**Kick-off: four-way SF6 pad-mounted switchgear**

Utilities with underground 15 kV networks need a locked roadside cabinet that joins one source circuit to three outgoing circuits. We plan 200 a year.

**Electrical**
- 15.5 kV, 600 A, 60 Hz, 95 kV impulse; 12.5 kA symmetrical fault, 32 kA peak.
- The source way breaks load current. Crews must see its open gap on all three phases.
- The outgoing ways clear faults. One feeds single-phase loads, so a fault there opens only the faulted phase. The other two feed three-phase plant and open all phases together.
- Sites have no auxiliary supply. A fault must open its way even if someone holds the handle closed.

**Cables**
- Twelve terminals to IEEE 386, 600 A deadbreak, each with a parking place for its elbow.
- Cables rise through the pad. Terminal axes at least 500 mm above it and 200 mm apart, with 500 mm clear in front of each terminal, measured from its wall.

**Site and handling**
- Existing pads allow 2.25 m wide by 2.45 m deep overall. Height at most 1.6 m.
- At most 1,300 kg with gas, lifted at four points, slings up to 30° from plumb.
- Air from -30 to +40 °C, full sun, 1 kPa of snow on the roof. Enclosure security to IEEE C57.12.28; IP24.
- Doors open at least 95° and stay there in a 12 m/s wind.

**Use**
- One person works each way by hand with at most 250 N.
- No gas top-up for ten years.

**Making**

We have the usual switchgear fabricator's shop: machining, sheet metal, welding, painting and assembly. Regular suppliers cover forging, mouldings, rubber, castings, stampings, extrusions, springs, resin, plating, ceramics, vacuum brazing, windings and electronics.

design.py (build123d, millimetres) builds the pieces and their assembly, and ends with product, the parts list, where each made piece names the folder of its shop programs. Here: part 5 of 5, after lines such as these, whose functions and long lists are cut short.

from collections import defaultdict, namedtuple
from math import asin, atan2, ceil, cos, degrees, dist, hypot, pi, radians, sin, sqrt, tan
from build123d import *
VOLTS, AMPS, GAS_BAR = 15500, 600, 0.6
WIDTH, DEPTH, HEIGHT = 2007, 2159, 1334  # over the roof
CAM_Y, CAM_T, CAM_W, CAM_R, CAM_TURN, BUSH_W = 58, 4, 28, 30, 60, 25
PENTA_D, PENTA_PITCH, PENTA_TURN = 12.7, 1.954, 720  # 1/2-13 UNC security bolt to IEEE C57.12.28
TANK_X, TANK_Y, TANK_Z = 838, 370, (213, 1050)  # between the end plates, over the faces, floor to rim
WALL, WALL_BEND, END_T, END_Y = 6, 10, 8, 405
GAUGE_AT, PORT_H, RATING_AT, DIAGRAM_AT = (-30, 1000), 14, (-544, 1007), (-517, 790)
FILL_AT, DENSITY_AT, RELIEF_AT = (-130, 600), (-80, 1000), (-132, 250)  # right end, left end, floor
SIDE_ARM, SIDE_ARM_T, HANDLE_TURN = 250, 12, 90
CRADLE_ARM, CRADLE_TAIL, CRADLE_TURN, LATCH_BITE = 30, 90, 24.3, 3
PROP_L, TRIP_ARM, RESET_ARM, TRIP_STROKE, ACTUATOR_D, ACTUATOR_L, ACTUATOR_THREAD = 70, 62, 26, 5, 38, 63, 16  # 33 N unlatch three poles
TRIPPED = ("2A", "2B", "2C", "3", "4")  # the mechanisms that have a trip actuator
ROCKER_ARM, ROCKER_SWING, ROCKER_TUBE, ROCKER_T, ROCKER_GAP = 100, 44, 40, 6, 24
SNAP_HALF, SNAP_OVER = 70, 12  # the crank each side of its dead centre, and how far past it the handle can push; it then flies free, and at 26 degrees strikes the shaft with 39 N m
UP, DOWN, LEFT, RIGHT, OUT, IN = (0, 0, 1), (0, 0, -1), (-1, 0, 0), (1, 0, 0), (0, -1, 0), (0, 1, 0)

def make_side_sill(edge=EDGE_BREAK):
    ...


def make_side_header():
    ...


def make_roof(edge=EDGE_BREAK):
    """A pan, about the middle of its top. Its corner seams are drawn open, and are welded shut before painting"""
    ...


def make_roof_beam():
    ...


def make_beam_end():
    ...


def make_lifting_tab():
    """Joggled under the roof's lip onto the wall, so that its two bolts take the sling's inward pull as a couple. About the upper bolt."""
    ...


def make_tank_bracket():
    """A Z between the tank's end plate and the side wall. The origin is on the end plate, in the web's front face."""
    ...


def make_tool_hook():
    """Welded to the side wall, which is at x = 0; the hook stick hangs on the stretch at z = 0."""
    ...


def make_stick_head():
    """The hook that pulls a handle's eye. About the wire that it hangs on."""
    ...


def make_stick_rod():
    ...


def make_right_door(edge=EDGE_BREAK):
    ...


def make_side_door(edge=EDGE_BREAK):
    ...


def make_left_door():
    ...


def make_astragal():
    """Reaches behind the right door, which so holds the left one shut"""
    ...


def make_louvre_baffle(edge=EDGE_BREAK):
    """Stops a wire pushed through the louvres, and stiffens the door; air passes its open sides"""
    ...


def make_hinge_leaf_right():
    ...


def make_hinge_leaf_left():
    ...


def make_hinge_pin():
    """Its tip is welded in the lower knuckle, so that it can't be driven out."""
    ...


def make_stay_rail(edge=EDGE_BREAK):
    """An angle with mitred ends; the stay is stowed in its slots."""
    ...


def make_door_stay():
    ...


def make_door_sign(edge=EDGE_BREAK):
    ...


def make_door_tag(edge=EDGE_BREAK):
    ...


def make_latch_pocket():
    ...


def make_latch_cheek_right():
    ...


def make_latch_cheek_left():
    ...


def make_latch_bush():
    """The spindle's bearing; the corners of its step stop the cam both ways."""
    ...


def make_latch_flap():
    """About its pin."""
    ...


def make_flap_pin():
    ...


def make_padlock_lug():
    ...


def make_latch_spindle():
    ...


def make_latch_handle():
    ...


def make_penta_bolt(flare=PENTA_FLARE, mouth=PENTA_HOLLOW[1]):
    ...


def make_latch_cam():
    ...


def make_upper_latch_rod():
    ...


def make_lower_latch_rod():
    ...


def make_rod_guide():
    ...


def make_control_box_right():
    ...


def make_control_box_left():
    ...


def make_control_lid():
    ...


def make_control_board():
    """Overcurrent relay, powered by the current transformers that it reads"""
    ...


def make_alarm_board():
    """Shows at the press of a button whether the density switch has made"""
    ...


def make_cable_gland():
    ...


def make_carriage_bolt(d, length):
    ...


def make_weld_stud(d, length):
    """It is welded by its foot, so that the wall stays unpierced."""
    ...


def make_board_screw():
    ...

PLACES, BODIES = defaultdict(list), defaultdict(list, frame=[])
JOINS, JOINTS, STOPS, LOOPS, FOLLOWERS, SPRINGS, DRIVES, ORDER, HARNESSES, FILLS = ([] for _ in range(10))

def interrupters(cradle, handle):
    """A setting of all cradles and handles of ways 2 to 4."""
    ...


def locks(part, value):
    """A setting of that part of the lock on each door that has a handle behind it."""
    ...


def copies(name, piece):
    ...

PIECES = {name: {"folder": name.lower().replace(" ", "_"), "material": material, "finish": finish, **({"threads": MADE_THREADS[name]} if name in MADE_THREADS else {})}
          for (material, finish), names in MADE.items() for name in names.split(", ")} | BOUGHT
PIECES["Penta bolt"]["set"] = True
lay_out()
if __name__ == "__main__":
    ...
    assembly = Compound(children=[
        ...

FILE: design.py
        *copies("Tank bracket", make_tank_bracket()),  # Tank bracket
        *copies("Carriage bolt M12x35", make_carriage_bolt(12, 35)),  # Carriage bolt M12x35
        *copies("Side sill", make_side_sill()),  # Side sill
        *copies("Side header", make_side_header()),  # Side header
        *copies("Carriage bolt M8x20", make_carriage_bolt(8, 20)),  # Carriage bolt M8x20
        *copies("Left door", make_left_door()),  # Left door
        *copies("Stay rail", make_stay_rail()),  # Stay rail
        *copies("Astragal", make_astragal()),  # Astragal
        *copies("Louvre baffle", make_louvre_baffle()),  # Louvre baffle
        *copies("Weld stud M8x20", make_weld_stud(8, 20)),  # Weld stud M8x20
        *copies("Control box left", make_control_box_left()),  # Control box left
        *copies("Cable gland", make_cable_gland()),  # Cable gland
        *copies("Alarm board", make_alarm_board()),  # Alarm board
        *copies("Board screw", make_board_screw()),  # Board screw
        *copies("Door stay", make_door_stay()),  # Door stay
        *copies("Door sign", make_door_sign()),  # Door sign
        *copies("Hinge leaf left", make_hinge_leaf_left()),  # Hinge leaf left
        *copies("Hinge pin", make_hinge_pin()),  # Hinge pin
        *copies("Control lid", make_control_lid()),  # Control lid
        *copies("Right door", make_right_door()),  # Right door
        *copies("Rod guide", make_rod_guide()),  # Rod guide
        *copies("Latch pocket", make_latch_pocket()),  # Latch pocket
        *copies("Latch bush", make_latch_bush()),  # Latch bush
        *copies("Padlock lug", make_padlock_lug()),  # Padlock lug
        *copies("Latch cheek right", make_latch_cheek_right()),  # Latch cheek right
        *copies("Latch cheek left", make_latch_cheek_left()),  # Latch cheek left
        *copies("Latch spindle", make_latch_spindle()),  # Latch spindle
        *copies("Latch handle", make_latch_handle()),  # Latch handle
        *copies("Penta bolt", make_penta_bolt()),  # Penta bolt
        *copies("Latch flap", make_latch_flap()),  # Latch flap
        *copies("Flap pin", make_flap_pin()),  # Flap pin
        *copies("Control box right", make_control_box_right()),  # Control box right
        *copies("Control board", make_control_board()),  # Control board
        *copies("Door tag", make_door_tag()),  # Door tag
        *copies("Hinge leaf right", make_hinge_leaf_right()),  # Hinge leaf right
        *copies("Lower latch rod", make_lower_latch_rod()),  # Lower latch rod
        *copies("Upper latch rod", make_upper_latch_rod()),  # Upper latch rod
        *copies("Latch cam", make_latch_cam()),  # Latch cam
        *copies("Side door", make_side_door()),  # Side door
        *copies("Tool hook", make_tool_hook()),  # Tool hook
        *copies("Stick rod", make_stick_rod()),  # Stick rod
        *copies("Stick head", make_stick_head()),  # Stick head
        *copies("Roof beam", make_roof_beam()),  # Roof beam
        *copies("Beam end", make_beam_end()),  # Beam end
        *copies("Roof", make_roof()),  # Roof
        *copies("Lifting tab", make_lifting_tab()),  # Lifting tab
        *copies("Carriage bolt M8x30", make_carriage_bolt(8, 30)),  # Carriage bolt M8x30
    ])

    product = {
        "name": "Four-way SF6 pad-mounted switchgear",
        "yearly": 200,
        "pieces": PIECES,
        "bodies": dict(BODIES),
        "joins": JOINS,  # welds are MIG on the enclosure and TIG on the tank; studs are drawn-arc welded
        "joints": JOINTS,
        "stops": STOPS,
        "loops": LOOPS,
        "followers": FOLLOWERS,
        "springs": SPRINGS,
        "drives": DRIVES,
        "order": ORDER,
        # Main circuit, 15.5 kV 600 A: way 1's bushings, puffer switch, bus, the vacuum interrupters and bushings of ways 2 to 4.
        # There is no auxiliary supply. Each way's three 1000:1 current transformers (0.6 A at full load) feed its control board,
        # whose 24 V capacitor fires the trip actuators; both run through that way's feedthrough and control cable.
        # The density switch's dry contact goes to the fourth box.
        "harnesses": HARNESSES,
        "fills": FILLS,
        "show": [
            {"move": {f"way {pole} trip": TRIP_STROKE for pole in TRIPPED} | locks("flap", 90), "seconds": 0.3},
            {"move": interrupters(CRADLE_TURN, 0) | locks("security bolt", PENTA_TURN), "seconds": 0.3},
            {"move": locks("latch", CAM_TURN), "seconds": 0.3},
            {"move": {"front right door": 150, "left side door": 100, "right side door": 100}, "seconds": 1.1},
            {"move": {"front left door": 110, "way 1 handle": HANDLE_TURN}, "seconds": 0.9},
            {"move": {"way 1 shaft": ROCKER_SWING, "way 1 spring crank": 2 * SNAP_HALF}, "seconds": 0.2},
            {"move": interrupters(CRADLE_TURN, HANDLE_TURN / 2), "seconds": 0.5},
            {"move": interrupters(0, HANDLE_TURN), "seconds": 0.6},
            {"move": {f"way {pole} trip": 0 for pole in TRIPPED}, "seconds": 0.2},  # a plunger drops as soon as its pulse ends
            {"move": interrupters(0, 0) | {"way 1 handle": 0}, "seconds": 1.1},
            {"move": {"way 1 shaft": 0, "way 1 spring crank": 0}, "seconds": 0.2},
        ],
        "spec": {
            "grams": 1167000,
            "size": [WIDTH, DEPTH, None],
            "volts": VOLTS, "amps": AMPS, "hz": 60, "ka": 12.5, "bil_kv": 95, "cooling": "GNAN",
            "watts_lost": 350, "ip": "IP24",  # estimates
            "swap": {"pull": list(UP), "grip": "Lifting tab-1", "release": "anchor bolts", "live": False, "tools": True},
            "loads": [{"in": "Tank front-1", "bar": GAS_BAR}],  # filling pressure
            "flows": [{"of": "SF6 gas", "bar": GAS_BAR, "in": [TANK_X + END_T / 2, *FILL_AT], "out": [GAUGE_AT[0], WALL / 2 - TANK_Y, GAUGE_AT[1]], "bore": 6}],
            "mates": [[f"Bushing-{k}", "cone D"] for k, _ in enumerate(PLACES["Bushing"], 1)],
        },
    }
